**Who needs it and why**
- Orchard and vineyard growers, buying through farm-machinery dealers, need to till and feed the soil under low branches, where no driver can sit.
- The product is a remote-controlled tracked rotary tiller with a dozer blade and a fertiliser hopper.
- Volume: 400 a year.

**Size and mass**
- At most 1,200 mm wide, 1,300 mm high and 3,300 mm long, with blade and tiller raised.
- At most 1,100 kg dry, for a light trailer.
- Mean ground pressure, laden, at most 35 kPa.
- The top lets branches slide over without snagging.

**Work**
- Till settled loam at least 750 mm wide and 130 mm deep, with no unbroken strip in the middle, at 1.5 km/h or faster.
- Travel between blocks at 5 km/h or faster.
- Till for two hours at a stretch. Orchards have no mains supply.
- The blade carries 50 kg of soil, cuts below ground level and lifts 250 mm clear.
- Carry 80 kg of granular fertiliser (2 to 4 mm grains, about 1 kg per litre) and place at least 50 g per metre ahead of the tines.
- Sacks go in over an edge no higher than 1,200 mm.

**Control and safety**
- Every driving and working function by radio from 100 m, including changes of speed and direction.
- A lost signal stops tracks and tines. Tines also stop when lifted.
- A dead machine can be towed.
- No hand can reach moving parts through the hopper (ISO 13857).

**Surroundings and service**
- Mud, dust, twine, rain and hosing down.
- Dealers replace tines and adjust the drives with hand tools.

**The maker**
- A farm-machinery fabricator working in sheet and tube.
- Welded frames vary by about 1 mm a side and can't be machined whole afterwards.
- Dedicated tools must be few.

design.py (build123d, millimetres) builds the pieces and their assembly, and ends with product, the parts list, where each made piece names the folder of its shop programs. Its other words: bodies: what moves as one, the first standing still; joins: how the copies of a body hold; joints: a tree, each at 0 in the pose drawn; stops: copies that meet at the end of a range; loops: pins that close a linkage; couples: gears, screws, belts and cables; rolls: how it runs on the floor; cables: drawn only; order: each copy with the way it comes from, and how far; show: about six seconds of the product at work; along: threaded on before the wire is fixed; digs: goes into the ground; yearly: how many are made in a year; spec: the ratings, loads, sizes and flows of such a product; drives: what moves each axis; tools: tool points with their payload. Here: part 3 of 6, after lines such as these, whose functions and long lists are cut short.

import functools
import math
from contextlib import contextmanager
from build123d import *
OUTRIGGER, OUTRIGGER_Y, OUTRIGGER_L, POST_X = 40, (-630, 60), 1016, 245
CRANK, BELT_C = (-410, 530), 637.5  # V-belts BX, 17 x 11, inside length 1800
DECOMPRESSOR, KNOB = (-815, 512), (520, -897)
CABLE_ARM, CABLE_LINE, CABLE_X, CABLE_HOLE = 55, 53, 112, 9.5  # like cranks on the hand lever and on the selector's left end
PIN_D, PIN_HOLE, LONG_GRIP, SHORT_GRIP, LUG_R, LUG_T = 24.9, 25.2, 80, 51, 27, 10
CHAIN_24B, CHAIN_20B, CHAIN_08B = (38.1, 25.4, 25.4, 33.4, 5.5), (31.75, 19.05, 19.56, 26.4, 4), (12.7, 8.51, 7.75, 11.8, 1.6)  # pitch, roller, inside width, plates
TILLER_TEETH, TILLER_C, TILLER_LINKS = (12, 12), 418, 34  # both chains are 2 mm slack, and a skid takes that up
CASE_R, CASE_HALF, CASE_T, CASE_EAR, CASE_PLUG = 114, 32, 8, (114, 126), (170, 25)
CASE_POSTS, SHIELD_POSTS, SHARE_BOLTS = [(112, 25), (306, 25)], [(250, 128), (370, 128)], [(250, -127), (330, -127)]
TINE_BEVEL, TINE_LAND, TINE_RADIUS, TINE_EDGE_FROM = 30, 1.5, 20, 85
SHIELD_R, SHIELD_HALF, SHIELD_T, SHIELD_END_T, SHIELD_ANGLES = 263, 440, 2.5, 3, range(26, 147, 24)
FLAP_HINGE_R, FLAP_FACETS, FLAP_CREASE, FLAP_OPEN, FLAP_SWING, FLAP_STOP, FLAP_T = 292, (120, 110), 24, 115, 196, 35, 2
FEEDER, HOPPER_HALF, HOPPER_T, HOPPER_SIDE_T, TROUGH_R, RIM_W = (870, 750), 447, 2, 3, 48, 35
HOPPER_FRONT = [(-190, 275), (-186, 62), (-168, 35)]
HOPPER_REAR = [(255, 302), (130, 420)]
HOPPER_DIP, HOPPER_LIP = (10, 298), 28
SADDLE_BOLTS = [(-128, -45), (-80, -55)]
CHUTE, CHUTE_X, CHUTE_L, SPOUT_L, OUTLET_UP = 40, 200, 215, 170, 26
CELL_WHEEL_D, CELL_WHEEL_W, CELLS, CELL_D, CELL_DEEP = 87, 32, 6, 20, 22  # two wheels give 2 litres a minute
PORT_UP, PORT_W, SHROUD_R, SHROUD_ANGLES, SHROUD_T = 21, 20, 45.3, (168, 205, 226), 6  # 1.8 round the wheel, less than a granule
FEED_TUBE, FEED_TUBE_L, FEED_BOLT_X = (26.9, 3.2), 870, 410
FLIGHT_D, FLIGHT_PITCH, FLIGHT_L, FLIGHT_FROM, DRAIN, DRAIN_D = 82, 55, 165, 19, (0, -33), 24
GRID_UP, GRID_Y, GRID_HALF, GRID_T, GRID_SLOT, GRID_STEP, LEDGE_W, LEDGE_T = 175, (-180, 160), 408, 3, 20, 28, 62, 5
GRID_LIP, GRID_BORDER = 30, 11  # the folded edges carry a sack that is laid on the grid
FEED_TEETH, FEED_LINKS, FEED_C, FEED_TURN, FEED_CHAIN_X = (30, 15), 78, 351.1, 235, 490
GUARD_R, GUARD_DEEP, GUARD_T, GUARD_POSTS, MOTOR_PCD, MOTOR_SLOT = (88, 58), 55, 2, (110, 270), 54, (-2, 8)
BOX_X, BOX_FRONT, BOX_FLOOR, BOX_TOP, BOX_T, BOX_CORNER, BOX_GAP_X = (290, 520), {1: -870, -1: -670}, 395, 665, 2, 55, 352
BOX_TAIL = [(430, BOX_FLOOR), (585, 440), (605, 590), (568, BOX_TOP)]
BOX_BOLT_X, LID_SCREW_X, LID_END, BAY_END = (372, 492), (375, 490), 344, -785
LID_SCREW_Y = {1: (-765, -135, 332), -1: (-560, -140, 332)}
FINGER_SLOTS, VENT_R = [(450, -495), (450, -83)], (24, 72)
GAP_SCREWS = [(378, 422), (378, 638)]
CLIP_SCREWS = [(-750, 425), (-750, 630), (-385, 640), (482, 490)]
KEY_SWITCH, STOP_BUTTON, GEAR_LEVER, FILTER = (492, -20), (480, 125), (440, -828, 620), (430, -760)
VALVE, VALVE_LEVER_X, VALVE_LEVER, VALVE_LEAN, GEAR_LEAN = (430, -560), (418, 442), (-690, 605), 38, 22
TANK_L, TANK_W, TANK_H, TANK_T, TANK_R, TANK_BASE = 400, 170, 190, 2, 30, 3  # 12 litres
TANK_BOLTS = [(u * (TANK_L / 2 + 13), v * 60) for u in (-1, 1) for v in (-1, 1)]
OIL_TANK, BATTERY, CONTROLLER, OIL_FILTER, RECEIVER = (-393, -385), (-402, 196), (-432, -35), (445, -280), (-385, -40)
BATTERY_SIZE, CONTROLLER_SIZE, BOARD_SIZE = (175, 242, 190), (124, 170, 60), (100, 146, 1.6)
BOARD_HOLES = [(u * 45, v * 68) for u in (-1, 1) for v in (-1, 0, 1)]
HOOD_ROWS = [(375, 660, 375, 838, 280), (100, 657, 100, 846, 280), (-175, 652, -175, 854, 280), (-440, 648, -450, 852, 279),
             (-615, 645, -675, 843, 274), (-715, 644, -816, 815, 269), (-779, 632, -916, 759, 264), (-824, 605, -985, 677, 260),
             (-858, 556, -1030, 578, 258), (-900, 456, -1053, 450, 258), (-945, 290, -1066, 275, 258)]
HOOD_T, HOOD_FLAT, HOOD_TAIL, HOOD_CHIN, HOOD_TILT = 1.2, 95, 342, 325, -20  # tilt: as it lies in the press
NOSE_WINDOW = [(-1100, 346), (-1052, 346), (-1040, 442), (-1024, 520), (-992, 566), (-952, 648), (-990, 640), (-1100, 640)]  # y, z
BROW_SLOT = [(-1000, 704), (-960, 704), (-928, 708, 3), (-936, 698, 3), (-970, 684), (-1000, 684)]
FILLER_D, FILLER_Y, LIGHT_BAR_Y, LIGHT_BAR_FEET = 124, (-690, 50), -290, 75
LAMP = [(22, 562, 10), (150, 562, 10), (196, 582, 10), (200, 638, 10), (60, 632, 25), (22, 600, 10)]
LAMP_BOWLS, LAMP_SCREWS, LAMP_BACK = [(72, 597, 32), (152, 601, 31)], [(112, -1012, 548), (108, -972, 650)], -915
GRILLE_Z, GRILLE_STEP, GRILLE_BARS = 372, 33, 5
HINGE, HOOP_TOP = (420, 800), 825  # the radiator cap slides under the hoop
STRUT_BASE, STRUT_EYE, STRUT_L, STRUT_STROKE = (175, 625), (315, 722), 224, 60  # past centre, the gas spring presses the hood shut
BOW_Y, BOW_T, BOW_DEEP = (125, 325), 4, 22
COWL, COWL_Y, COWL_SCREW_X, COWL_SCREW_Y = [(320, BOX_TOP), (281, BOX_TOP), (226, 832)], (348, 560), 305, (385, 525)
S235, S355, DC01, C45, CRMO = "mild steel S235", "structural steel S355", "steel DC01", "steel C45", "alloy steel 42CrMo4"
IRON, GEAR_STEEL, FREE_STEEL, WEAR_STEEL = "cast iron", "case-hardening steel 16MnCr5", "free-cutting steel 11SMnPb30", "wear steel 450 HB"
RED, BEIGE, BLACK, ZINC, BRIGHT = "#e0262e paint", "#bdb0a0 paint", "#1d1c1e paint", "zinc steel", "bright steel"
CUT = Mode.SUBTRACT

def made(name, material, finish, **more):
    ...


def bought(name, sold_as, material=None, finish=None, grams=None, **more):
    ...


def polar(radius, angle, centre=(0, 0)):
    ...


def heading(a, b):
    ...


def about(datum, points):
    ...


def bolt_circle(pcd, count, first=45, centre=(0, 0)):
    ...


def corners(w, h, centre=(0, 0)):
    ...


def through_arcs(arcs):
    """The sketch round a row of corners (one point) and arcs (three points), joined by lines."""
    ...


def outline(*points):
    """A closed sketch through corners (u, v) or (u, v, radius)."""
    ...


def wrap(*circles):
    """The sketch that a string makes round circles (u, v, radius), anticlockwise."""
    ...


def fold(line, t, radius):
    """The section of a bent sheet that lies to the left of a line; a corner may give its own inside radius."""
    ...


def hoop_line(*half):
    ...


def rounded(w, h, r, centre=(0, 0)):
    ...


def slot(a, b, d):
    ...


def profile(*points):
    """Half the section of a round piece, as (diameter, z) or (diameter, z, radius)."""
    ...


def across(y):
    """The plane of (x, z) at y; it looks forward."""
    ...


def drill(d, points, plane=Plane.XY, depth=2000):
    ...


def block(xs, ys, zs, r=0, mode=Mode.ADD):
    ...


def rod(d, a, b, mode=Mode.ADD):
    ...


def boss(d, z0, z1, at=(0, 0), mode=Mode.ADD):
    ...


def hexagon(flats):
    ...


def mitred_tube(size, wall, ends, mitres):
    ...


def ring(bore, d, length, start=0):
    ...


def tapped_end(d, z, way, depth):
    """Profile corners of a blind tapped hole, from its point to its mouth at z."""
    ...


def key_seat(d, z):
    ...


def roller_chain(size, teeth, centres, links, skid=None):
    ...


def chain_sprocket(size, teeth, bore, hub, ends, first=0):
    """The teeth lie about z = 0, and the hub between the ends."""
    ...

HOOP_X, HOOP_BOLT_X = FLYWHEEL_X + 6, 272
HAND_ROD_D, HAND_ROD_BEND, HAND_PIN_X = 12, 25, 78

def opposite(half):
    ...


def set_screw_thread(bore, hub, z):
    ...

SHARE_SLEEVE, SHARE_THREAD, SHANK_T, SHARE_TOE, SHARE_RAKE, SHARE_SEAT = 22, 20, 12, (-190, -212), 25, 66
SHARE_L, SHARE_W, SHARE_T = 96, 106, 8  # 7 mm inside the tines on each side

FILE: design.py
@made("Share sleeve", S355, BLACK)
def make_share_sleeve():
    half = [*tapped_end(12, CASE_HALF, 1, SHARE_THREAD), (SHARE_SLEEVE - 1, CASE_HALF), (SHARE_SLEEVE, CASE_HALF - 0.5)]
    with BuildPart() as sleeve:
        revolve(profile(*half, *opposite(half)), Axis.Z)
    return sleeve.part


@made("Centre share", WEAR_STEEL, BLACK)
def make_centre_share():
    half = SHARE_W / 2
    with BuildPart() as share:  # it breaks the strip under the chain case, which no tine reaches, and the case runs in its furrow
        extrude(outline((-half, 0), (half, 0), (half, SHARE_L, 4), (-half, SHARE_L, 4)), SHARE_T)
        extrude(Plane.YZ * outline((0, TINE_LAND), ((SHARE_T - TINE_LAND) / math.tan(math.radians(TINE_BEVEL)), SHARE_T), (0, SHARE_T)), SHARE_W, both=True, mode=CUT)
    return share.part


SHIELD = [polar(SHIELD_R, a) for a in SHIELD_ANGLES]
FLAP_HINGE, FLAP_EAR, FLAP_X, FLAP_CHEEK_T = polar(FLAP_HINGE_R, SHIELD_ANGLES[0]), 14, SHIELD_HALF - 2.5, 3
FLAP = [(-8, -11), (FLAP_FACETS[0], -11), polar(FLAP_FACETS[1], -FLAP_CREASE, (FLAP_FACETS[0], -11))]


@made("Tiller shield", S235, RED)
def make_tiller_shield():
    with BuildPart() as shield:
        extrude(fold([*SHIELD[::-1], polar(13.5, SHIELD_ANGLES[0], SHIELD[0])], SHIELD_T, 3), SHIELD_HALF, both=True)
    return shield.part


@made("Shield end", S235, RED)
def make_shield_end():
    spread = FLAP_SWING / 2 + math.degrees(math.asin((FLAP_EAR + 5) / FLAP_STOP))  # the flanks of the hinge's ear stop the flap's pin
    middle = FLAP_OPEN - FLAP_SWING / 2
    tip = polar(FLAP_EAR / math.sin(math.radians(spread)), middle, FLAP_HINGE)
    ear = [(*polar(60, middle - spread, tip), 10), (*tip, FLAP_EAR), (*polar(56, middle + spread, tip), 10)]
    with BuildPart() as end:
        extrude(outline(*ear, *[(*polar(SHIELD_R + 4, a), 6) for a in SHIELD_ANGLES[1:]], (*polar(210, 185), 15), (*polar(60, 100), 40), (*polar(130, 35), 15)), SHIELD_END_T)
        drill(10.2, [FLAP_HINGE])
    return end.part


@made("Shield rib", S235, RED)
def make_shield_rib():
    front, rear = about((TILLER_C, 0), SHIELD_POSTS)
    with BuildPart() as rib:
        extrude(outline(SHIELD[1], *[(*p, 6) for p in SHIELD[2:-1]], SHIELD[-1], (front[0] - 22, front[1] - 16, 10), (rear[0] + 22, rear[1] - 16, 10), (*polar(215, 78), 60),
                        (*polar(SHIELD_R - 25, SHIELD_ANGLES[1]), 8)), 6)
        drill(10.5, [front, rear])
    return rib.part


@made("Trailing flap", S235, RED)
def make_trailing_flap():
    with BuildPart() as flap:
        extrude(fold([*FLAP, polar(20, 90 - FLAP_CREASE, FLAP[-1])], FLAP_T, 3), FLAP_X - FLAP_CHEEK_T, both=True)
    return flap.part


@made("Flap cheek", S235, RED)
def make_flap_cheek():
    with BuildPart() as cheek:
        extrude(wrap((0, 0, 13), (*FLAP[2], 3), (*polar(20, 90 - FLAP_CREASE, FLAP[2]), 3), (FLAP_FACETS[0], 0, 13)), FLAP_CHEEK_T)
        drill(8.2, [(0, 0), (FLAP_STOP, 0)])
    return cheek.part


@bought("Flap washer", "ISO7089 M10")
def make_flap_washer():
    with BuildPart() as washer:
        ring(10.5, 20, 2)
    return washer.part


RAM_SPACER_L = CASE_HALF - SHORT_GRIP / 2 + LUG_T


@made("Ram spacer", S235, RED)
def make_ram_spacer():
    with BuildPart() as spacer:
        ring(26, 38, RAM_SPACER_L)
    return spacer.part


# ---------------------------------------------------------------- Hopper and feeder
FRONT_SLOPE = heading(HOPPER_FRONT[2], (0, 0)) - math.degrees(math.asin(TROUGH_R / math.hypot(*HOPPER_FRONT[2])))
REAR_SLOPE = heading((0, 0), HOPPER_REAR[0]) + math.degrees(math.asin(TROUGH_R / math.hypot(*HOPPER_REAR[0])))
TROUGH = polar(TROUGH_R / math.cos(math.radians(REAR_SLOPE - FRONT_SLOPE) / 2), (FRONT_SLOPE + REAR_SLOPE) / 2 - 90)
OUTLET = polar(-OUTLET_UP, FRONT_SLOPE, polar(TROUGH_R, FRONT_SLOPE - 90))
RIM_SLOPES = (heading(HOPPER_FRONT[0], HOPPER_DIP), heading(HOPPER_REAR[1], HOPPER_DIP))
LIP_ENDS = [polar(HOPPER_LIP, RIM_SLOPES[0], HOPPER_FRONT[0]), polar(HOPPER_LIP, RIM_SLOPES[1], HOPPER_REAR[1])]
CHUTE_SLOPE = 225
CHUTE_MITRES = (FRONT_SLOPE + 270 - CHUTE_SLOPE, (270 - CHUTE_SLOPE) / 2)


@made("Hopper shell", DC01, RED)
def make_hopper_shell():
    with BuildPart() as shell:
        extrude(fold([LIP_ENDS[0], *HOPPER_FRONT, (*TROUGH, TROUGH_R - HOPPER_T), *HOPPER_REAR, LIP_ENDS[1]], HOPPER_T, 3), HOPPER_HALF, both=True)
        drill(PORT_W, [(-CHUTE_X, 0), (CHUTE_X, 0)], Plane((*polar(OUTLET_UP - PORT_UP, FRONT_SLOPE, OUTLET), 0), (0, 0, 1), (*polar(1, FRONT_SLOPE + 90), 0)), 5)
    return shell.part


@made("Hopper side", DC01, RED)
def make_hopper_side():
    with BuildPart() as side_wall:
        extrude(outline(*[(*p, 5) for p in HOPPER_FRONT], (*TROUGH, TROUGH_R), *[(*p, 5) for p in HOPPER_REAR], (*HOPPER_DIP, 40)), HOPPER_SIDE_T)
        drill(32.2, [(0, 0)])
        drill(DRAIN_D, [DRAIN])  # to wash the trough out; on the left the guard's back closes it
    return side_wall.part


@bought("Drain plug", "rubber blanking plug for a 24 mm hole, 3 mm panel", "rubber EPDM", "black rubber", 4)
def make_drain_plug():
    d, t = DRAIN_D, HOPPER_SIDE_T
    with BuildPart() as plug:
        revolve(profile((0, 3), (d + 4, 3), (d + 6, 0), (d + 0.4, 0), (d + 0.4, -t), (d + 1.6, -t), (d - 2, -t - 3), (d - 7, -t - 3), (d - 7, 0), (0, 0)), Axis.Z)
    return plug.part


GRID_BOLTS = [(GRID_HALF - 12, y) for y in (-130, 70)]


@made("Hopper grid", DC01, RED)
def make_hopper_grid():
    front, rear = GRID_Y
    with BuildPart() as grid:  # its slots keep fingers from the feeder, 130 below (ISO 13857)
        extrude(Plane.YZ * fold([(front, GRID_LIP), (front, 0), (rear, 0), (rear, GRID_LIP)], GRID_T, GRID_T), GRID_HALF, both=True)
        rows = [front + GRID_BORDER + (rear - front - 2 * GRID_BORDER) * k / 6 for k in (1, 3, 5)]
        extrude([rounded(GRID_SLOT, rows[1] - rows[0] - 10, 3, (GRID_STEP * k, y)) for k in range(-13, 14) for y in rows], GRID_T, mode=CUT)
        drill(9, [(s * x, y) for x, y in GRID_BOLTS for s in (-1, 1)])
    return grid.part


@made("Grid ledge", S235, RED)
def make_grid_ledge():
    with BuildPart() as ledge:
        block((HOPPER_HALF - LEDGE_W, HOPPER_HALF), GRID_Y, (-LEDGE_T / 2, LEDGE_T / 2))
        drill(8, GRID_BOLTS)
    return ledge.part


@made("Hopper rim", DC01, RED)
def make_hopper_rim():
    with BuildPart() as rim:
        extrude(fold([polar(0.5, RIM_SLOPES[1], LIP_ENDS[1]), HOPPER_DIP, polar(0.5, RIM_SLOPES[0], LIP_ENDS[0])], HOPPER_T, 40), RIM_W)
    return rim.part


@made("Hopper saddle", S235, RED)
def make_hopper_saddle():
    front, rear, low = polar(22, FRONT_SLOPE, HOPPER_FRONT[2]), polar(200, REAR_SLOPE, TROUGH), -70
    with BuildPart() as saddle:
        extrude(outline(front, (*TROUGH, TROUGH_R), rear, (*polar(14, REAR_SLOPE - 90, rear), 6), (36, low, 60), (front[0], low, 8)), 6)
        drill(11, SADDLE_BOLTS)
    return saddle.part


@made("Chute", S235, RED)
def make_chute():
    return mitred_tube(CHUTE, 2, (0, CHUTE_L), CHUTE_MITRES)


@made("Spout", S235, RED)
def make_spout():
    return mitred_tube(CHUTE, 2, (0, SPOUT_L), (-CHUTE_MITRES[1], 0))


FEED_BOSS_L = 15


@made("Feeder boss", S235, RED)
def make_feeder_boss():
    with BuildPart() as seat:
        revolve(profile((23, 0), (32, 0), (32, FEED_BOSS_L), (24, FEED_BOSS_L), (23, FEED_BOSS_L - 0.5)), Axis.Z)
    return seat.part


@bought("Feeder bush", "acetal collar bush for a 20 mm shaft, 23 x 16.5", "acetal (POM)", "grey plastic", 3)
def make_feeder_bush():
    with BuildPart() as bush:
        revolve(profile((20.2, 0), (23.08, 0), (23.08, 15), (30, 15), (30, 16.5), (20.2, 16.5)), Axis.Z)
    return bush.part


FEED_END = HOPPER_HALF + FEED_BOSS_L + 2  # outside the bush's flange
FEED_KEY_X = FEED_CHAIN_X - 11


@made("Feeder shaft", "stainless steel 304", "stainless steel")
def make_feeder_shaft():
    with BuildPart() as shaft:
        boss(20, -FEED_END - 16, FEED_CHAIN_X + 6)
        key_seat(20, FEED_KEY_X)
        drill(6.2, [(0, FEED_BOLT_X)], Plane.YZ)
    return shaft.part


@bought("Shaft collar", "shaft collar DIN 705 A 20", "steel", ZINC, 70, threads=set_screw_thread(20, 36, 7))
def make_shaft_collar():
    with BuildPart() as collar:
        ring(20.04, 36, 14)
        rod(8, (0, 0, 7), (0, 20, 7), CUT)
    return collar.part


@made("Feeder tube", S235, BLACK)
def make_feeder_tube():
    with BuildPart() as tube:
        ring(FEED_TUBE[0] - 2 * FEED_TUBE[1], FEED_TUBE[0], FEED_TUBE_L, -FEED_TUBE_L / 2)
        drill(6.2, [(0, FEED_BOLT_X)], Plane.YZ)
    return tube.part


def flight(hand):
    """Four of them sweep the trough toward the two cell wheels."""
    with BuildPart() as auger:
        with BuildLine() as path:
            Helix(FLIGHT_PITCH, FLIGHT_L, FLIGHT_D / 4, lefthand=hand < 0)
        sweep(profile((27, -1), (FLIGHT_D, -1), (FLIGHT_D, 1), (27, 1)), path.wire(), is_frenet=True)
    return auger.part


@bought("Right flight", "auger flighting 82 x 27 x 2, pitch 55, right hand, 165 long", S235, BLACK, 220)
def make_right_flight():
    return flight(1)


@bought("Left flight", "auger flighting 82 x 27 x 2, pitch 55, left hand, 165 long", S235, BLACK, 220)
def make_left_flight():
    return flight(-1)


CELL_MOUTHS = [Plane((*p, 0), z_dir=(*p, 0)) for p in bolt_circle(CELL_WHEEL_D, CELLS, 0)]

@made("Cell wheel", S235, BLACK)
def make_cell_wheel():
    with BuildPart() as wheel:
        ring(27.2, CELL_WHEEL_D, CELL_WHEEL_W, -CELL_WHEEL_W / 2)
        for mouth in CELL_MOUTHS:
            revolve(mouth.location * profile((0, 1), (CELL_D, 1), (CELL_D, 0.3 * CELL_D - CELL_DEEP), (0, -CELL_DEEP)), Axis(mouth.origin, mouth.z_dir), mode=CUT)
    return wheel.part


def shroud(end, t):
    """It hugs the cell wheel over more than a cell's width, so that nothing runs out while the feeder stands."""
    start = SHROUD_ANGLES[0]
    wall = lambda a: polar((TROUGH_R - HOPPER_T) / math.sin(math.radians(FRONT_SLOPE - a)), a)
    with BuildPart() as piece:
        extrude(through_arcs([[polar(SHROUD_R, a) for a in (start, (start + end) / 2, end)], [wall(end)], [wall(start + 16)], [polar(SHROUD_R + 6, start)]]), t / 2, both=True)
    return piece.part


@made("Feed lip", S235, RED)
def make_feed_lip():
    return shroud(SHROUD_ANGLES[1], PORT_W)


@made("Feed cheek", S235, RED)
def make_feed_cheek():
    return shroud(SHROUD_ANGLES[2], SHROUD_T)


def guard_outline(inset=0):
    return wrap((0, 0, GUARD_R[0] - inset), (FEED_C, 0, GUARD_R[1] - inset))


@made("Guard back", S235, RED)
def make_guard_back():
    with BuildPart() as back:
        extrude(guard_outline(), 4)
        drill(33, [(0, 0)])
        for d, (u, v) in ((18, (FEED_C, 0)), *[(6.6, p) for p in bolt_circle(MOTOR_PCD, 3, 0, (FEED_C, 0))]):  # the motor slides to tension the chain
            extrude(slot(*[(u + way, v) for way in MOTOR_SLOT], d), 4, mode=CUT)
    return back.part


@made("Guard post", S235, RED)
def make_guard_post():
    with BuildPart() as post:
        revolve(profile((0, 0), (14, 0), (14, GUARD_DEEP), *tapped_end(6, GUARD_DEEP, 1, 13)[::-1]), Axis.Z)
    return post.part


@made("Guard rim", DC01, RED)
def make_guard_rim():
    slope = math.degrees(math.asin((GUARD_R[0] - GUARD_R[1]) / FEED_C))
    with BuildPart() as rim:
        extrude(guard_outline(), GUARD_DEEP)
        extrude(guard_outline(GUARD_T), GUARD_DEEP, mode=CUT)
        with Locations(Location((FEED_C / 2, sum(GUARD_R) / 2, 0), -slope)):
            Box(0.5, 30, 3 * GUARD_DEEP, mode=CUT)  # welded seam
    return rim.part


@made("Guard face", DC01, RED)
def make_guard_face():
    with BuildPart() as face:
        extrude(guard_outline(), GUARD_T)
        drill(6.6, [(u, 0) for u in GUARD_POSTS])
    return face.part


@bought("Feeder sprocket", "sprocket 08B-1, 30 teeth, bore 20, keyway 6", C45, "steel", 900, threads=set_screw_thread(20, 50, 18))
def make_feeder_sprocket():
    return chain_sprocket(CHAIN_08B, FEED_TEETH[0], 20, 50, (0, 26))


@bought("Motor sprocket", "sprocket 08B-1, 15 teeth, bore 14, keyway 5", C45, "steel", 300, threads=set_screw_thread(14, 40, 18))
def make_motor_sprocket():
    return chain_sprocket(CHAIN_08B, FEED_TEETH[1], 14, 40, (0, 26))


@bought("Feeder chain", "roller chain 08B-1, simplex, 78 pitches", "steel", "grey steel", 690)
def make_feeder_chain():
    return roller_chain(CHAIN_08B, FEED_TEETH, FEED_C, FEED_LINKS)


FEED_MOTOR = "worm gear motor 12 V 60 W, 60 rpm, 6 N m, shaft 14 mm, with suppression capacitors"


@bought("Feeder motor", FEED_MOTOR, "aluminium", BLACK, 1700)
def make_feeder_motor():
    with BuildPart() as motor:
        boss(72, -52, 0)
        rod(30, (*polar(22, -55), -32), (*polar(45, -145, polar(22, -55)), -32))
        rod(58, (*polar(42, -145, polar(22, -55)), -32), (*polar(145, -145, polar(22, -55)), -32))
        drill(14.1, [(0, 0)], depth=40)
        drill(6, bolt_circle(MOTOR_PCD, 3, 0), depth=14)
    return motor.part


@bought("Feeder motor shaft", FEED_MOTOR, "steel", BRIGHT, 110)
def make_feeder_motor_shaft():
    reach = FEED_CHAIN_X - HOPPER_HALF - HOPPER_SIDE_T
    with BuildPart() as shaft:
        boss(13.98, -39.9, reach + 4)
        key_seat(14, reach - 11)
    return shaft.part


# ---------------------------------------------------------------- Side boxes, about the floor's height
BOX_H = BOX_TOP - BOX_FLOOR
TAIL = [(y, z - BOX_FLOOR) for y, z in BOX_TAIL]
TAIL_R = 30
VALVE_BOLTS = [(VALVE[0] + u, VALVE[1] + v) for u in (-55, 55) for v in (-165, 25)]
LEVER_BOLTS = [(GEAR_LEVER[0] + u, GEAR_LEVER[1] + 12) for u in (-42, 42)]
FILTER_BOLTS = [(FILTER[0] + u, FILTER[1]) for u in (-20, 20)]
STRAP_BOLTS = [(BATTERY[0] + u, BATTERY[1]) for u in (-101, 101)]
CONTROLLER_BOLTS = [(CONTROLLER[0], CONTROLLER[1] + v) for v in (-40, 40)]
OIL_FILTER_BOLTS = [(OIL_FILTER[0], OIL_FILTER[1] + v) for v in (-52, 52)]
RECEIVER_BOLTS = [(RECEIVER[0], RECEIVER[1] + v) for v in (-58, 58)]
DUCT_Y, DUCT_SIZE = -190, (78, 90, 18)
DUCT_BOLTS = [(BOX_X[0] + 2 + DUCT_SIZE[0] / 2, DUCT_Y + s * (DUCT_SIZE[1] / 2 + 14)) for s in (-1, 1)]
OIL_TANK_BOLTS = [(OIL_TANK[0] + v, OIL_TANK[1] + u) for u, v in TANK_BOLTS]


def box_side(s):
    with BuildPart() as skin:
        extrude(fold([(BOX_GAP_X if s > 0 else BOX_X[0], BOX_FRONT[s]), (BOX_X[1], BOX_FRONT[s]), (BOX_X[1], 700)], BOX_T, BOX_CORNER - BOX_T), BOX_H)
        extrude(Plane.YZ * outline((-900, 0), *[(*p, TAIL_R + BOX_T) for p in TAIL], (-900, BOX_H)), 600, mode=Mode.INTERSECT)
        if s > 0:
            drill(6.6, about((0, BOX_FLOOR), GAP_SCREWS), across(BOX_FRONT[s]), 5)
            centre = (VENT[0], VENT[1] - BOX_FLOOR)  # vent opposite the engine pulley
            drill(66, [polar(58, 175, centre)], Plane.YZ)
            for a in (42, -25, -88):
                extrude(Plane.YZ * outline((*polar(VENT_R[0], a, centre), 3), (*polar(VENT_R[1], a - 22, centre), 5), (*polar(VENT_R[1], a + 22, centre), 5)), 600, mode=CUT)
            drill(6.6, about((0, BOX_FLOOR), CLIP_SCREWS), Plane.YZ)
        else:
            mirror(about=Plane.YZ, mode=Mode.REPLACE)
    return skin.part


def box_floor(s):
    inner, outer, front = BOX_X[0], BOX_X[1] - BOX_T, BOX_FRONT[s] + BOX_T
    with BuildPart() as floor:
        extrude(Plane.YZ.offset(inner) * fold([(front, 0), *TAIL, (LID_END + 2, BOX_H)], BOX_T, TAIL_R), outer - inner)
        fillet(floor.edges().filter_by(Axis.Z).group_by(Axis.Y)[0].sort_by(Axis.X)[-1], BOX_CORNER - BOX_T + 0.5)
        drill(9, [(x, y) for x in BOX_BOLT_X for y in OUTRIGGER_Y], depth=5)
        drill(8.7, [(COWL_SCREW_X, y) for y in COWL_SCREW_Y], Plane.XY.offset(BOX_H), 5)
        if s > 0:
            block((0, BOX_GAP_X), (BOX_FRONT[s], BAY_END), (0, BOX_T), mode=CUT)  # bay for the decompressor lever
        else:
            mirror(about=Plane.YZ, mode=Mode.REPLACE)
        drill(9, VALVE_BOLTS if s > 0 else OIL_TANK_BOLTS, depth=5)
        drill(6.6, LEVER_BOLTS + FILTER_BOLTS + OIL_FILTER_BOLTS + DUCT_BOLTS if s > 0 else STRAP_BOLTS + CONTROLLER_BOLTS, depth=5)
    return floor.part


def box_lid(s):
    outer = BOX_X[1] - BOX_T - 1.5
    front = [(BOX_X[0], BAY_END, 3), (outer, BAY_END, 3)] if s > 0 else [(BOX_X[0], BOX_FRONT[s] + 3.5, 3), (outer, BOX_FRONT[s] + 3.5, BOX_CORNER - 3)]
    with BuildPart() as lid:
        extrude(outline(*front, (outer, LID_END, 3), (BOX_X[0], LID_END, 3)), BOX_T)
        drill(7, [(x, y) for x in LID_SCREW_X for y in LID_SCREW_Y[s]])
        for x, y in FINGER_SLOTS:
            extrude(slot((x, y - 18), (x, y + 18), 36), BOX_T, mode=CUT)
        if s > 0:
            drill(22.3, [KEY_SWITCH, STOP_BUTTON])
            block((0, VALVE_LEVER_X[1] + 14), (VALVE_LEVER[0] - 10, VALVE_LEVER[0] + 100), (0, BOX_T), mode=CUT)  # gate for the valve levers
        else:
            mirror(about=Plane.YZ, mode=Mode.REPLACE)
            drill(14, [(RECEIVER[0], RECEIVER[1] + 30)])  # aerial
            drill(6.6, RECEIVER_BOLTS)
            drill(FILLER_D, [OIL_TANK])  # over the oil filler
    return lid.part


@made("Left box side", DC01, BEIGE)
def make_left_box_side():
    return box_side(1)


@made("Right box side", DC01, BEIGE)
def make_right_box_side():
    return box_side(-1)


@made("Left box floor", DC01, BEIGE)
def make_left_box_floor():
    return box_floor(1)


@made("Right box floor", DC01, BEIGE)
def make_right_box_floor():
    return box_floor(-1)


@made("Left box lid", DC01, BEIGE)
def make_left_box_lid():
    return box_lid(1)


@made("Right box lid", DC01, BEIGE)
def make_right_box_lid():
    return box_lid(-1)


@made("Box rib", S235, BEIGE)
def make_box_rib():
    high, wide = BOX_H - 2 * BOX_T, BOX_X[1] - BOX_T - BOX_GAP_X - 4
    with BuildPart() as rib:
        extrude(Plane.YZ.offset(-wide) * fold([(13, high), (-17, high), (-17, 0), (3, 0)], 3, 3), wide)
        extrude(Plane.XZ * outline((-wide, 0), (-22, 0), (-22, high - 35, 40), (-wide, high - 22)), 20, both=True, mode=CUT)
        drill(8.7, [(x - BOX_X[1] + BOX_T, 0) for x in LID_SCREW_X])
    return rib.part


@made("Gap plate", DC01, BLACK)
def make_gap_plate():
    half, deep = BOX_H / 2 - BOX_T - 1, BAY_END - BOX_FRONT[1] - BOX_T - 3
    with BuildPart() as plate:
        extrude(fold([(-58, deep - 52), (-58, deep), (0, deep), (0, 0), (42, 0)], BOX_T, 3), half, both=True)
        z = DECOMPRESSOR[1] - BOX_FLOOR - BOX_H / 2
        extrude(Plane.YZ.offset(-70) * slot((0, z), (deep + 10, z), HAND_ROD_D + 2), 24, mode=CUT)  # props the decompressor lever, and lets it go back with the engine
        drill(8.7, [(x - BOX_GAP_X, z - BOX_FLOOR - BOX_H / 2) for x, z in GAP_SCREWS], Plane.XZ, 5)
    return plate.part


CRADLE_T, CRADLE_Z, SCREEN_T = 4, 580, 1.5
VENT = (CRANK[0], CRANK[1] + 12)


@made("Shifter cradle", S235, BEIGE)
def make_shifter_cradle():
    outer, front, inner = BOX_X[1] - BOX_T, BOX_FRONT[1] + BOX_T, GEAR_LEVER[0] - 70
    with BuildPart() as cradle:  # leads the gear lever's force into the walls
        extrude(outline(*about(GEAR_LEVER, [(inner, front + 12, 3), (inner + 30, front), (outer, front, BOX_CORNER - BOX_T + 0.5), (outer, BAY_END, 3), (inner, BAY_END, 3)])), CRADLE_T)
        for window in (rounded(53, 63, 2, (0, 1)), rounded(106, 42, 0.5, (0, 10))):
            extrude(window, CRADLE_T, mode=CUT)
    return cradle.part


@made("Vent screen", DC01, BLACK)
def make_vent_screen():
    with BuildPart() as screen:  # keeps fingers from the belts
        extrude(rounded(176, 156, 10, (-12, -4)), SCREEN_T)
        extrude([slot((u - 34, v), (u + 34, v), 6) for u in (-52, 28) for v in range(-69, 62, 10)], SCREEN_T, mode=CUT)
    return screen.part


@made("Loom duct", DC01, BEIGE)
def make_loom_duct():
    long, wide, high = DUCT_SIZE
    with BuildPart() as duct:  # it is screwed down over the cables and hoses that pass under the belts
        extrude(Plane.YZ * fold(hoop_line((wide / 2 + 24, 0), (wide / 2, 0), (wide / 2, high)), BOX_T, 2), long)
        drill(6.6, about((BOX_X[0] + 2, DUCT_Y), DUCT_BOLTS))
    return duct.part


@bought("Grip cup", "snap-in recessed grip for a slot 36 x 72, sheet 2", "TPE", "black rubber", 14)
def make_grip_cup():
    with BuildPart() as cup:
        for wide, low, high, mode in ((40, 0, 1, Mode.ADD), (36, -24, 0, Mode.ADD), (37.2, -BOX_T - 1.6, -BOX_T - 0.1, Mode.ADD), (32, -22, 1, CUT)):
            extrude(Plane.XY.offset(low) * slot((0, -18), (0, 18), wide), high - low, mode=mode)
    return cup.part


@made("Cowl", DC01, RED)
def make_cowl():
    line = about((0, BOX_TOP), [*COWL[:2], (*COWL[2], 40)])
    with BuildPart() as cowl:
        extrude(across(COWL_Y[1] - COWL_Y[0]) * fold([(-p[0], *p[1:]) for p in line] + line[::-1], BOX_T, 3), COWL_Y[1] - COWL_Y[0])
        drill(7.5, [(s * COWL_SCREW_X, y - COWL_Y[0]) for y in COWL_SCREW_Y for s in (-1, 1)])
    return cowl.part


# ---------------------------------------------------------------- Tanks: one for fuel, one for oil
TANK_PORT_Z, TANK_PORT_D, TANK_PORT_L = 30, 22, 20


@made("Tank base", DC01, BLACK)
def make_tank_base():
    with BuildPart() as base:
        extrude(rounded(TANK_L + 54, TANK_W + 12, 8), TANK_BASE)
        drill(9, TANK_BOLTS)
    return base.part


@made("Tank shell", DC01, BLACK)
def make_tank_shell():
    h = TANK_W / 2
    with BuildPart() as shell:
        extrude(Plane.YZ * fold([(h, 0), (h, TANK_H), (-h, TANK_H), (-h, 0)], TANK_T, TANK_R), TANK_L / 2, both=True)
        drill(42.3, [(0, 0)])
    return shell.part


@made("Tank end", DC01, BLACK)
def make_tank_end():
    h, top = TANK_W / 2 - TANK_T - 0.1, TANK_H - TANK_T - 0.1
    with BuildPart() as end:
        extrude(outline((-h, 0), (h, 0), (h, top, TANK_R), (-h, top, TANK_R)), TANK_T)
        drill(TANK_PORT_D + 0.3, [(0, TANK_PORT_Z)])
    return end.part


@made("Tank neck", S235, BLACK)
def make_tank_neck():
    with BuildPart() as neck:
        ring(38, 42, 30)
    return neck.part


@made("Tank spigot", S235, BLACK)
def make_tank_spigot():
    with BuildPart() as spigot:
        ring(14, TANK_PORT_D, TANK_PORT_L)  # M14 x 1.5 for the hose's fitting
    return spigot.part


@bought("Tank cap", "vented push-on filler cap for a 42 mm neck", "rubber NBR", "black rubber", 45)
def make_tank_cap():
    with BuildPart() as cap:
        revolve(profile((41, -15), (60, -15), (60, 6), (52, 10), (0, 10), (0, 0), (41, 0)), Axis.Z)
    return cap.part


# ---------------------------------------------------------------- Controls and electrics
VALVE_BANK = "hydraulic valve bank 12 V, 120 bar relief: two 4/3 open-centre solenoid spools with hand levers and throttles, priority valve at 12 bar for three 3/2 clutch valves"


@bought("Valve bank", VALVE_BANK, "cast iron", "#222326 paint", 9500)
def make_valve_bank():
    y, z = VALVE_LEVER[0] - VALVE[1], VALVE_LEVER[1] - BOX_FLOOR - BOX_T
    with BuildPart() as bank:
        for v in (-165, 25):
            block((-68, 68), (v - 12, v + 12), (0, 12))
        block((-40, 40), (-170, 30), (10, 125), 3)
        block((-32, 32), (y - 28, y + 28), (120, z + 14), 3)
        for at in corners(42, 55, (0, -40)):
            boss(36, 120, 185, at)  # coils
        for x in VALVE_LEVER_X:
            block((x - VALVE[0] - 6.1, x - VALVE[0] + 6.1), (y - 30, y + 30), (z - 13, z + 20), mode=CUT)
        rod(8, (-30, y, z), (30, y, z))
        drill(9, about(VALVE, VALVE_BOLTS))
    return bank.part


@bought("Valve lever", VALVE_BANK, "steel", BLACK, 160)
def make_valve_lever():
    with BuildPart() as lever:
        boss(24, -6, 6)
        rod(11, (0, 0, 0), (180, 0, 0))
        rod(18, (175, 0, 0), (250, 0, 0))
        drill(8.1, [(0, 0)])
    return lever.part


SHIFTER = "remote gear shift control with detents and neutral start contact 12 V 30 A, for a push-pull cable"


@bought("Shifter housing", SHIFTER, "aluminium", BLACK, 900)
def make_shifter_housing():
    z = GEAR_LEVER[2] - BOX_FLOOR - BOX_T
    with BuildPart() as housing:
        block((-52, 52), (-10, 30), (0, 6))
        block((-26, 26), (-30, 32), (0, z + 18), 4)
        block((-8.1, 8.1), (-40, 40), (z - 15, z + 20), mode=CUT)
        block((-8.1, 8.1), (-27.5, 27.5), (z - CABLE_ARM - 8, z), mode=CUT)  # room for the lever's crank
        rod(CABLE_HOLE, (0, 0, z - CABLE_LINE), (0, 32, z - CABLE_LINE), CUT)  # seat of the cable's sheath
        rod(10, (-20, 0, z), (20, 0, z))
        drill(6.6, about(GEAR_LEVER, LEVER_BOLTS))
    return housing.part


@bought("Gear lever", SHIFTER, "steel", "chrome", 360)
def make_gear_lever():
    with BuildPart() as lever:
        boss(28, -8, 8)
        rod(14, (0, 0, 0), (235, 0, 0))
        extrude(wrap((0, 0, 12), (-CABLE_ARM, 0, 6)), 6, both=True)  # crank for the cable
        drill(10.1, [(0, 0)])
    return lever.part


@bought("Lever grip", "push-on lever grip 14 x 85, red", "TPE", "#c81e24 plastic", 25)
def make_lever_grip():
    with BuildPart() as grip:
        revolve(profile((13.6, -75), (21, -75), (26, -15), (24, 5), (16, 10), (0, 10), (0, 0), (13.6, 0)), Axis.Z)
    return grip.part


FUEL_FILTER = "diesel filter with water bowl and drain tap"


@bought("Fuel filter", FUEL_FILTER, "aluminium", "#c9c6bd plastic", 380)
def make_fuel_filter():
    with BuildPart() as bowl:
        revolve(profile((0, 0), (60, 0), (60, -28), (54, -30), (52, -85), (36, -105), (0, -105)), Axis.Z)
        for v in (-12, 12):
            rod(10, (0, v, -16), (-45, v, -16))
        drill(6, about(FILTER, FILTER_BOLTS), depth=14)
    return bowl.part


@bought("Drain tap", FUEL_FILTER, "PA6", "#d8485c plastic", 12)
def make_drain_tap():
    with BuildPart() as tap:
        boss(16, -28, 0)
        block((-5, 5), (-20, 20), (-42, -24), 3)
    return tap.part


@bought("Oil filter", "hydraulic return filter 25 micron, 30 l/min, foot mounted", "steel", "#2456a4 paint", 1100)
def make_oil_filter():
    with BuildPart() as can:
        block((-18, 18), (-62, 62), (0, 6))
        block((-32, 32), (-38, 38), (0, 52), 3)
        boss(76, 50, 170)
        drill(6.6, about(OIL_FILTER, OIL_FILTER_BOLTS))
    return can.part


@bought("Battery", "lead-acid starter battery 12 V 60 Ah, size L2, with 40 A terminal fuse", "PP", "#202022 plastic", 15000)
def make_battery():
    w, l, h = BATTERY_SIZE
    with BuildPart() as battery:
        block((-w / 2, w / 2), (-l / 2, l / 2), (0, h), 4)
        for s in (-1, 1):
            block((w / 2 - 50, w / 2), (s * (l / 2 - 55), s * l / 2), (h - 22, h), mode=CUT)
            boss(18, h - 23, h - 3, (w / 2 - 25, s * (l / 2 - 28)))
    return battery.part


PAD_T, PAD_SET = 10, 8  # free, and squeezed by the strap


@bought("Battery pad", "self-adhesive rubber mat 130 x 230 x 10", "rubber EPDM", "black rubber", 200)
def make_battery_pad():
    with BuildPart() as pad:
        extrude(rounded(130, 230, 5), PAD_T)
    return pad.part


@made("Battery tray", DC01, BEIGE)
def make_battery_tray():
    half = BATTERY_SIZE[1] / 2 + BOX_T + 0.3
    with BuildPart() as tray:
        extrude(Plane.YZ * fold([(-half, 25), (-half, 0), (half, 0), (half, 25)], BOX_T, 2), 70, both=True)
    return tray.part


STRAP_X = BATTERY_SIZE[0] / 2 + 0.3
STRAP, STRAP_T, STRAP_W, STRAP_BEND = hoop_line((STRAP_X + 24, 0), (STRAP_X, 0), (STRAP_X, BATTERY_SIZE[2] + BOX_T + PAD_SET)), 2, 30, 3


@made("Battery strap", S235, ZINC)
def make_battery_strap():
    with BuildPart() as strap:
        extrude(Plane.XZ * fold(STRAP, STRAP_T, STRAP_BEND), STRAP_W / 2, both=True)
        drill(6.6, about(BATTERY, STRAP_BOLTS))
    return strap.part


@bought("Radio receiver", "12-channel radio receiver 2.4 GHz, SBUS, 5 V 0.5 W, IP67, with aerial, 300 m", "ABS", "black plastic", 160)
def make_radio_receiver():
    with BuildPart() as radio:
        block((-15, 15), (-66, 66), (-4, 0))
        block((-30, 30), (-48, 48), (-35, 0), 3)
        boss(9, -5, 70, (0, 30))
        drill(6.6, about(RECEIVER, RECEIVER_BOLTS))
    return radio.part


ENCLOSURE = "die-cast enclosure 170 x 124 x 60, IP65, with cable glands and vent"
ENCLOSURE_SCREWS = corners(CONTROLLER_SIZE[0] - 12, CONTROLLER_SIZE[1] - 12)
SOCKET_X, GLAND_Z = 30, 42
GLAND_Y = {name: 21 * (k - 3) for k, name in enumerate(("lamps", "valves", "radio", "supply", "engine", "clutch", "feeder"))}


@bought("Controller box", ENCLOSURE, "aluminium", "grey paint", 480)
def make_controller_box():
    w, l, h = CONTROLLER_SIZE
    with BuildPart() as box:
        extrude(rounded(w, l, 6), h)
        extrude(Plane.XY.offset(3) * rounded(w - 6, l - 6, 3), h, mode=CUT)
        for at in ENCLOSURE_SCREWS:
            boss(10, 0, h, at)
        for at in BOARD_HOLES:
            boss(7, 0, 12, at)
        for y in GLAND_Y.values():
            rod(19, (w / 2 - 1, y, GLAND_Z), (w / 2 + 16, y, GLAND_Z))
        drill(11, [(y, GLAND_Z) for y in GLAND_Y.values()], Plane.YZ.offset(w / 2 + 8), 12)
        drill(4, ENCLOSURE_SCREWS, Plane.XY.offset(h), 12)
        drill(3, BOARD_HOLES, Plane.XY.offset(12), 8)
        drill(6.6, about(CONTROLLER, CONTROLLER_BOLTS))
    return box.part


@bought("Controller lid", "lid with gasket for the die-cast enclosure 170 x 124", "aluminium", "grey paint", 170)
def make_controller_lid():
    with BuildPart() as lid:
        extrude(rounded(*CONTROLLER_SIZE[:2], 6), 3)
        drill(4.5, ENCLOSURE_SCREWS)
    return lid.part


@made("Control board", "FR4", "green plastic")
def make_control_board():
    with BuildPart() as board:
        extrude(outline(*corners(*BOARD_SIZE[:2])), BOARD_SIZE[2])
        drill(3.2, BOARD_HOLES)
    return board.part


STOP = "latching mushroom stop switch for a 22 mm hole, 12 V 40 A, normally closed"
KEYED = "panel key switch 22 mm, 3 positions, off - run - start, 12 V 40 A, with two keys"
PANEL_THREAD = [{"male": True, "d": 22, "pitch": 1.5, "from": [0, 0, -45], "to": [0, 0, -0.5]}]


def panel_switch(collar, keyhole=False):
    with BuildPart() as switch:
        revolve(profile((0, -45), (22, -45), (22, 0), (collar, 0), (collar, 9), (collar - 4, 11), (0, 11)), Axis.Z)
        if keyhole:
            block((-5, 5), (-1.5, 1.5), (-10, 11), mode=CUT)
    return switch.part


@bought("Stop button body", STOP, "PA6", "#d9b52a plastic", 42, threads=PANEL_THREAD)
def make_stop_button_body():
    return panel_switch(34)


@bought("Stop button head", STOP, "PA6", "#7a1418 plastic", 14)
def make_stop_button_head():
    with BuildPart() as head:
        revolve(profile((0, 11), (18, 11), (18, 20), (40, 20), (40, 30), (34, 36), (20, 39), (0, 39)), Axis.Z)
    return head.part


@bought("Key switch", KEYED, "zinc", "black plastic", 70, threads=PANEL_THREAD)
def make_key_switch():
    return panel_switch(32, True)


@bought("Switch keys", KEYED, "steel", "black plastic", 25)
def make_switch_keys():
    over = BOX_X[1] - KEY_SWITCH[0] + 4
    with BuildPart() as keys:
        block((-5, 5), (-1.5, 1.5), (-10, 20))
        block((-15, 15), (-4, 4), (18, 44), 3)
        rod(3, (10, 0, 36), (over + 2, -12, 4))  # lanyard
        block((over, over + 6), (-30, 4), (-28, 7), 2)
        block((over + 2, over + 4), (-18, -8), (-80, -26))
    return keys.part


@bought("Panel nut", "panel nut M22 x 1.5", "PA6", "grey plastic", 4, threads=[{"male": False, "d": 22, "pitch": 1.5, "from": [0, 0, 0], "to": [0, 0, 6]}])
def make_panel_nut():
    with BuildPart() as nut:
        extrude(hexagon(27), 6)
        drill(22, [(0, 0)])
    return nut.part


@bought("Loom clip", "P-clip 12 mm, rubber lined, for M6", "steel", ZINC, 9)
def make_loom_clip():
    with BuildPart() as clip:
        block((-7, 7), (-18, 8), (0, 2))
        rod(16, (-7, -18, 8), (7, -18, 8))
        rod(12, (-7, -18, 8), (7, -18, 8), CUT)
        drill(6.6, [(0, 0)])
    return clip.part


# ---------------------------------------------------------------- Hood
def hood_section(k, inset, skirt=0):
    """Control points of the curves across the hood at a row: skirt, crease, shoulder, crown, and down the other side."""
    edge_y, edge_z, crown_y, crown_z, w = HOOD_ROWS[k]
    before, after = HOOD_ROWS[max(k - 1, 0)], HOOD_ROWS[min(k + 1, len(HOOD_ROWS) - 1)]
    up, run = Vector(0, crown_y - edge_y, crown_z - edge_z), Vector(0, after[2] - before[2], after[3] - before[3])
    shoulder, sink, w = up.length - 77, 0.3 * inset, w - inset
    top = up.length - inset / up.normalized().cross(run.normalized()).length
    low, high = (w - 4 + 0.1 * sink, 40 - sink), (w - 17, 77 - sink)
    half = [[(w + 0.1 * skirt, -skirt), low], [low, (low[0] - 1.5, low[1] + 15), (high[0] + 3, high[1] - 15), high],
            [high, (high[0] - 0.11 * shoulder, high[1] + 0.55 * shoulder - 0.7 * sink), (w - 70 + 0.6 * inset, top), (HOOD_FLAT, top)]]
    curves = [*half, [(HOOD_FLAT, top), (-HOOD_FLAT, top)], *[[(-u, v) for u, v in c[::-1]] for c in half[::-1]]]
    return [[Vector(u, edge_y, edge_z) + up.normalized() * v for u, v in c] for c in curves]


def spline_spans(rows):
    """The cubic spans of a smooth surface along rows of control points."""
    knots = [rows[0], *[[(p + q * 4 + r) / 6 for p, q, r in zip(*rows[k:k + 3])] for k in range(len(rows) - 2)], rows[-1]]
    return [[knots[k], *[[p + (q - p) * f for p, q in zip(rows[k], rows[k + 1])] for f in (1 / 3, 2 / 3)], knots[k + 1]] for k in range(len(rows) - 1)]


def along_hood(sections):
    ends = [Face(Wire([Edge.make_bezier(*c) for c in section])) for section in (sections[0], sections[-1])]
    return Solid(Shell(ends + [Face.make_bezier_surface(span) for strip in zip(*sections) for span in spline_spans(strip)]))


@functools.cache
def hood_layer(outer, inner=None, skirt=0):
    """What lies between two depths under the hood's skin; without the second, all that is inside the first."""
    sections = []
    for k in range(len(HOOD_ROWS)):
        a, b = hood_section(k, outer, skirt), hood_section(k, inner or 0, skirt)
        sections.append([*a, [a[-1][-1], a[0][0]]] if inner is None else [*a, [a[-1][-1], b[-1][-1]], *[c[::-1] for c in b[::-1]], [b[0][0], a[0][0]]])
    return along_hood(sections)


@functools.cache
def crown(y):
    """The plane that touches the hood's crown at y."""
    for span in spline_spans([[Vector(0, *row[2:4])] for row in HOOD_ROWS]):
        if span[3][0].Y <= y <= span[0][0].Y:
            curve = Edge.make_bezier(*[p for p, in span])
            t = min((k / 200 for k in range(201)), key=lambda t: abs((curve @ t).Y - y))
            return Plane(curve @ t, (1, 0, 0), (curve % t).cross(Vector(1, 0, 0)))


IN_PRESS = Rot(HOOD_TILT, 0, 0) * Pos(0, -HINGE[0], -HINGE[1])
HOOD_CUT = [(-1200, HOOD_CHIN), (HOOD_TAIL, HOOD_CHIN), (HOOD_TAIL, 950), (-1200, 950)]
HOOD_HOLES = [(FILLER_D, 0, y) for y in FILLER_Y] + [(6.6, -LIGHT_BAR_FEET, LIGHT_BAR_Y), (6.6, LIGHT_BAR_FEET, LIGHT_BAR_Y), (12, 0, LIGHT_BAR_Y)]


@made("Hood", DC01, RED)
def make_hood():
    with BuildPart() as hood:
        add(IN_PRESS * hood_layer(0, HOOD_T))
        extrude(IN_PRESS * (Plane.YZ * outline(*HOOD_CUT)), 350, both=True, mode=Mode.INTERSECT)
        for window in (NOSE_WINDOW, BROW_SLOT):
            extrude(IN_PRESS * (Plane.YZ * outline(*window)), 350, both=True, mode=CUT)
        for d, x, y in HOOD_HOLES:
            drill(d, [(x, 0)], Plane(IN_PRESS * crown(y).location), 10)
    return hood.part


@made("Hinge arm", S355, RED)
def make_hinge_arm():
    front, rear = [(y, crown(y).offset(-HOOD_T - 0.1).origin.Z) for y in BOW_Y]
    with BuildPart() as arm:
        extrude(outline(*about(HINGE, [rear, front, (front[0], 825, 5), (262, 785, 40), (298, 700, 25), (385, 700, 30), (442, 800, 10), (415, 822, 10), (365, 738, 8), (332, 745, 8), (rear[0], 800, 20)])), 3)
        drill(8.2, about(HINGE, [HINGE, STRUT_EYE]))
    return arm.part


@made("Hood bow", S235, RED)
def make_hood_bow():
    shoulder = Edge.make_bezier(*hood_section(1, HOOD_T + 0.1)[2])
    arcs = [[((shoulder @ t).X, (shoulder @ t).Z - (shoulder @ 1).Z - 0.4 * (1 - t)) for t in span] for span in ((0.4, 0.55, 0.7), (0.7, 0.85, 1))]
    (x, z), (_, (u, v), _) = arcs[0][0], arcs[1]
    half = [[(HOOD_FLAT, -BOW_DEEP), (u + 30, v - BOW_DEEP - 4), (x - 8, z - 6)], *arcs]
    with BuildPart() as bow:  # spreads the hinge arms' load into the hood's shoulders
        extrude(through_arcs(half + [[(-u, v) for u, v in arc[::-1]] for arc in half[::-1]]), BOW_T)
    return bow.part


HOOP_T, HOOP_W, HOOP_BEND = 5, 30, 8
HOOP_H = HOOP_TOP - BOX_FLOOR - HOOP_T
HOOP = hoop_line((HOOP_BOLT_X + 14, 0), (HOOP_X, 0), (HOOP_X, HOOP_H - 107), (130, HOOP_H))  # its legs stand outside the flywheel


@made("Hood rest", S235, BLACK)
def make_hood_rest():
    with BuildPart() as hoop:
        extrude(Plane.XZ * fold(HOOP, HOOP_T, HOOP_BEND), HOOP_W / 2, both=True)
        drill(9, [(-HOOP_BOLT_X, 0), (HOOP_BOLT_X, 0)])
        drill(6, [(-LIGHT_BAR_FEET, 0), (LIGHT_BAR_FEET, 0)])
    return hoop.part


@bought("Hood buffer", "rubber buffer 25 x 15, one stud M6", "rubber NR", "black rubber", 18, threads=[{"male": True, "d": 6, "pitch": 1, "from": [0, 0, 0], "to": [0, 0, -10]}])
def make_hood_buffer():
    with BuildPart() as buffer:
        revolve(profile((0, -10), (6, -10), (6, 0), (25, 0), (25, 8), (14, 15), (0, 15)), Axis.Z)
    return buffer.part


GAS_SPRING = "gas spring with eyes 10/22, stroke 60, length 224, 1000 N"


@bought("Gas spring tube", GAS_SPRING, "steel", BLACK, 190)
def make_gas_spring_tube():
    with BuildPart() as tube:
        boss(20, -5, 5)
        rod(9, (0, 0, 0), (32, 0, 0))
        rod(22, (30, 0, 0), (58 + STRUT_STROKE, 0, 0))
        rod(18.1, (36, 0, 0), (46 + STRUT_STROKE, 0, 0), CUT)
        rod(9.9, (40, 0, 0), (STRUT_L, 0, 0), CUT)
        drill(10.1, [(0, 0)])
    return tube.part


@bought("Gas spring rod", GAS_SPRING, "steel", "chrome", 110)
def make_gas_spring_rod():
    end = 36 + STRUT_STROKE - STRUT_L
    with BuildPart() as piston:
        boss(20, -5, 5)
        rod(9.8, (end, 0, 0), (0, 0, 0))
        rod(18, (end, 0, 0), (end + 10, 0, 0))
        drill(10.1, [(0, 0)])
    return piston.part


MASK_IN, MASK_CHIN, GRILLE_BACK, LAMP_LEAD = (HOOD_T + 0.2, HOOD_T + 3.2), 335, -1000, (112, 598)
MASK = [(199, MASK_CHIN - 9, 12), (204, 520, 30), (225, 560, 30), (227, 668, 20), (187, 721, 20)]
LAMP_ROOM = [(21.5, 561.5, 10), (150, 561.5, 10), (196.5, 581.5, 10), (200.5, 638.5, 10), (60, 632.5, 25), (21.5, 600.5, 10)]


def nose_part(outer, inner, *sketches, back=LAMP_BACK + 20, taper=0):
    """The part of a layer of the nose that lies ahead of sketches in (x, z)."""
    with BuildPart(mode=Mode.PRIVATE) as part:
        extrude([across(back) * sketch for sketch in sketches], 1090 + back, taper=taper)
        add(hood_layer(outer, inner), mode=Mode.INTERSECT)
    return part.part


def mask_face(inner):
    bars = [GRILLE_Z + k * GRILLE_STEP for k in range(GRILLE_BARS)]
    with BuildPart(mode=Mode.PRIVATE) as mask:
        add(nose_part(MASK_IN[0], inner, outline(*MASK, *[(-x, *rest) for x, *rest in MASK[::-1]]), taper=3))
        add(nose_part(-1, 2.5, *[rounded(332, 12, 4, (0, z + GRILLE_STEP / 2)) for z in bars], back=GRILLE_BACK, taper=1))  # grille bars
        extrude([across(GRILLE_BACK) * slot((x - 30, z), (x + 30, z), 13) for z in bars for x in (-123, -41, 41, 123)], 90, taper=-1, mode=CUT)
        extrude([across(LAMP_BACK) * outline(*[(s * x, *rest) for x, *rest in LAMP_ROOM]) for s in (-1, 1)], 150, taper=-1, mode=CUT)
        extrude(Plane.XY.offset(MASK_CHIN) * outline(*corners(500, 300, (0, -1000))), -20, mode=CUT)
    return mask.part


def mask_bosses():
    with BuildPart(mode=Mode.PRIVATE) as bosses:
        seats = [Plane((s * x, y, z), z_dir=(0, -1, 0)) for x, y, z in LAMP_SCREWS for s in (-1, 1)]
        add([Solid.make_cone(3.7, 4.1, 40, seat) for seat in seats])
        add([Solid.make_cone(1.75, 1.35, 40, seat) for seat in seats], mode=CUT)
    return bosses.part


@functools.cache
def left_headlamp():
    with BuildPart() as lamp:
        add(nose_part(2, None, outline(*LAMP), back=LAMP_BACK))
        for (x, z, r), deep in zip(LAMP_BOWLS, (62, 40)):  # reflector bowls round their bulbs
            bowl = profile((0, deep + 24), (12, deep + 20), (14, deep), (0.9 * r, deep + 3), (1.6 * r, deep + 12), (2 * r, deep + 26), (2 * r, 200), (0, 200))
            revolve(across(LAMP_BACK).location * Pos(x, z) * bowl, Axis((x, 0, z), (0, 1, 0)), mode=CUT)
        for x, y, z in LAMP_SCREWS:  # ears
            extrude(across(y + 3) * slot((x, z), (x, z + math.copysign(20, LAMP_LEAD[1] - z)), 12), 3)
            drill(4.6, [(x, z)], across(y), 5)
    return lamp.part


def left_lens():
    return nose_part(-1, 1.98, outline(*LAMP))


def left_marker():
    with BuildPart() as marker:
        extrude(Plane.YZ.offset(150) * outline((-952, 430, 8), (-925, 436, 8), (-888, 562, 8), (-938, 552, 8)), 200)
        add(hood_layer(-3, -0.1), mode=Mode.INTERSECT)
    return marker.part


def left_edge_trim():
    t, sections = HOOD_T + 0.05, []
    channel = [(1.5, 8), (1.5, -2), (-t - 1.5, -2), (-t - 1.5, 8), (-t, 8), (-t, -0.05), (0.05, -0.05), (0.05, 8)]
    for k in range(len(HOOD_ROWS)):
        edge, skirt = hood_section(k, 0)[0]
        points = [edge + Vector(u, 0, 0) + (skirt - edge).normalized() * v for u, v in channel]
        sections.append(list(zip(points, points[1:] + points[:1])))
    with BuildPart() as trim:
        add(along_hood(sections))
        extrude(Plane.YZ * outline(*HOOD_CUT), 350, mode=Mode.INTERSECT)
    return trim.part


def other_hand(part):
    with BuildPart() as mirrored:
        mirror(part, about=Plane.YZ)
    return mirrored.part


@made("Nose mask", "ASA", "#232326 plastic")
def make_nose_mask():
    with BuildPart() as mask:
        add(mask_bosses())
        add(hood_layer(MASK_IN[1] - 1), mode=Mode.INTERSECT)
        add(mask_face(MASK_IN[1]))
    return mask.part


@bought("Lamp screw", "TAPPING 4.2x13")
def make_lamp_screw():
    with BuildPart() as screw:
        revolve(profile((0, -13), (4.2, -10), (4.2, 0), (8, 0), (8, 2), (5, 3.1), (0, 3.1)), Axis.Z)
    return screw.part


@bought("Left headlamp", "twin LED tractor headlamp, left, 12 V 15 W", "PC", "chrome", 380)
def make_left_headlamp():
    return left_headlamp()


@bought("Right headlamp", "twin LED tractor headlamp, right, 12 V 15 W", "PC", "chrome", 380)
def make_right_headlamp():
    return other_hand(left_headlamp())


@bought("Left lens", "twin LED tractor headlamp, left, 12 V 15 W", "PC", "clear", 45)
def make_left_lens():
    return left_lens()


@bought("Right lens", "twin LED tractor headlamp, right, 12 V 15 W", "PC", "clear", 45)
def make_right_lens():
    return other_hand(left_lens())


@bought("Left marker", "self-adhesive amber side reflector, left", "acrylic", "#f57a1c plastic", 15)
def make_left_marker():
    return left_marker()


@bought("Right marker", "self-adhesive amber side reflector, right", "acrylic", "#f57a1c plastic", 15)
def make_right_marker():
    return other_hand(left_marker())


@bought("Left edge trim", "self-adhesive edge trim 10 x 4 for sheet 1-1.5, 1450 long, left", "rubber EPDM", "black rubber", 60)
def make_left_edge_trim():
    return left_edge_trim()


@bought("Right edge trim", "self-adhesive edge trim 10 x 4 for sheet 1-1.5, 1450 long, right", "rubber EPDM", "black rubber", 60)
def make_right_edge_trim():
    return other_hand(left_edge_trim())


@bought("Nose trim", "self-adhesive chrome trim strip 12 x 5", "PVC", "chrome", 30)
def make_nose_trim():
    return nose_part(-4, MASK_IN[0] - 0.1, outline((-150, 545), (150, 545), (186, 560), (182, 570), (149, 557), (-149, 557), (-182, 570), (-186, 560)))


RUBBER_GROMMET_HOLE = 12  # hole in the panel
RUBBER_GROMMET_T = 1.5  # panel thickness
RUBBER_GROMMET_BORE = 8  # bore, for the cable
RUBBER_GROMMET_OD = 16  # flange diameter
RUBBER_GROMMET_F = 2  # flange thickness, each side
RUBBER_GROMMET_H = 5.5  # height over all
RUBBER_GROMMET_SKIN = 0  # skin that closes the bore at the outer face, 0 if open

@bought("Rubber grommet", "rubber grommet for a 12 mm hole, 12 x 8, 1.5 mm panel", "rubber", "black rubber", 0.91)
def make_rubber_grommet():
    with BuildPart() as grommet:
        with Locations((0, 0, RUBBER_GROMMET_F / 2), (0, 0, -RUBBER_GROMMET_T - RUBBER_GROMMET_F / 2)):
            Cylinder(RUBBER_GROMMET_OD / 2, RUBBER_GROMMET_F)
        fillet(grommet.edges(), 0.4 * RUBBER_GROMMET_F)
        with Locations((0, 0, -RUBBER_GROMMET_T / 2)):
            Cylinder(RUBBER_GROMMET_HOLE / 2, RUBBER_GROMMET_T)  # the groove that the panel sits in
        with Locations((0, 0, RUBBER_GROMMET_F - RUBBER_GROMMET_SKIN)):
            Cylinder(RUBBER_GROMMET_BORE / 2, RUBBER_GROMMET_H - RUBBER_GROMMET_SKIN, align=(Align.CENTER, Align.CENTER, Align.MAX), mode=Mode.SUBTRACT)
        rims = grommet.edges().filter_by(GeomType.CIRCLE).filter_by(lambda e: abs(e.radius - RUBBER_GROMMET_BORE / 2) < 0.01).sort_by(Axis.Z)
        fillet(rims[:1] if RUBBER_GROMMET_SKIN else rims, 0.2 * RUBBER_GROMMET_F)
    return grommet.part


LIGHT_BAR = "LED light bar 230 mm, 12 V 18 W"


@bought("Light bar", LIGHT_BAR, "aluminium", "aluminium", 420)
def make_light_bar():
    with BuildPart() as bar:
        block((-115, 115), (-20, 26), (8, 44), 4)
        block((-104, 104), (-21, -14), (13, 39), mode=CUT)
        for s in (-1, 1):
            boss(18, 0, 10, (s * LIGHT_BAR_FEET, 0))
        drill(20, [(x, 26) for x in range(-87, 88, 29)], across(-14), 6)  # reflectors
        drill(6, [(-LIGHT_BAR_FEET, 0), (LIGHT_BAR_FEET, 0)], depth=14)
    return bar.part


@bought("Light bar lens", LIGHT_BAR, "PC", "clear", 20)
def make_light_bar_lens():
    with BuildPart() as lens:
        block((-104, 104), (-20, -14), (13, 39))
    return lens.part


# ---------------------------------------------------------------- Layout: each copy's place, body and joins, in the order of assembly
PLACES, BODIES, JOINS, JOINTS, LOOPS, COUPLES, STOPS, DRIVES = {}, {"frame": []}, [], [], [], [], [], []
BENCH = [("frame", [])]  # the body and the steps of each group that is being built
LEFT, RIGHT, REAR, FRONT, UP, DOWN = (1, 0, 0), (-1, 0, 0), (0, 1, 0), (0, -1, 0), (0, 0, 1), (0, 0, -1)
HANDS = {1: "left", -1: "right"}


def side(x, at=(0, 0), turn=0, s=1):
    """The place of a piece drawn in the side view; its z points to the left (s = 1) or to the right."""
    return Plane((x, *at), (0, *polar(1, turn)), (s, 0, 0)).location


def both_sides(x, t, at, turn=0):
    return [side(x, at, turn), side(-x - t, at, turn)]


def aim(point, way):
    return Plane(point, z_dir=way).location


def axis_of(place, way=UP):
    return tuple((place * Pos(way)).position - place.position)


def numbers(values):
    return [round(v, 4) + 0 for v in values]


def place_of(name):
    piece, number = name.rsplit("-", 1)
    return PLACES[piece][int(number) - 1]


def lay(piece, place, body=None, **joins):
    PLACES.setdefault(piece, []).append(place)
    name = f"{piece}-{len(PLACES[piece])}"
    BODIES.setdefault(body or BENCH[-1][0], []).append(name)
    JOINS.extend([name, other, how] for how, others in joins.items() for other in ([others] if isinstance(others, str) else others))
    return name


def step(names, way=None, travel=50, then=None, **more):
    """way and travel lead from the place outward."""
    if then:
        more["path"] = [numbers(Vector(way).normalized() * travel), list(then)]
    elif way:
        more.update({"from": numbers(way), "travel": travel})
    BENCH[-1][1].append({"put": names, **more})
    return names


def put(piece, place, way=None, travel=50, body=None, **joins):
    return step([lay(piece, place, body, **joins)], way, travel)[0]


def put_all(piece, places, way=None, travel=50, body=None, **joins):
    return step([lay(piece, place, body, **joins) for place in places], way, travel)
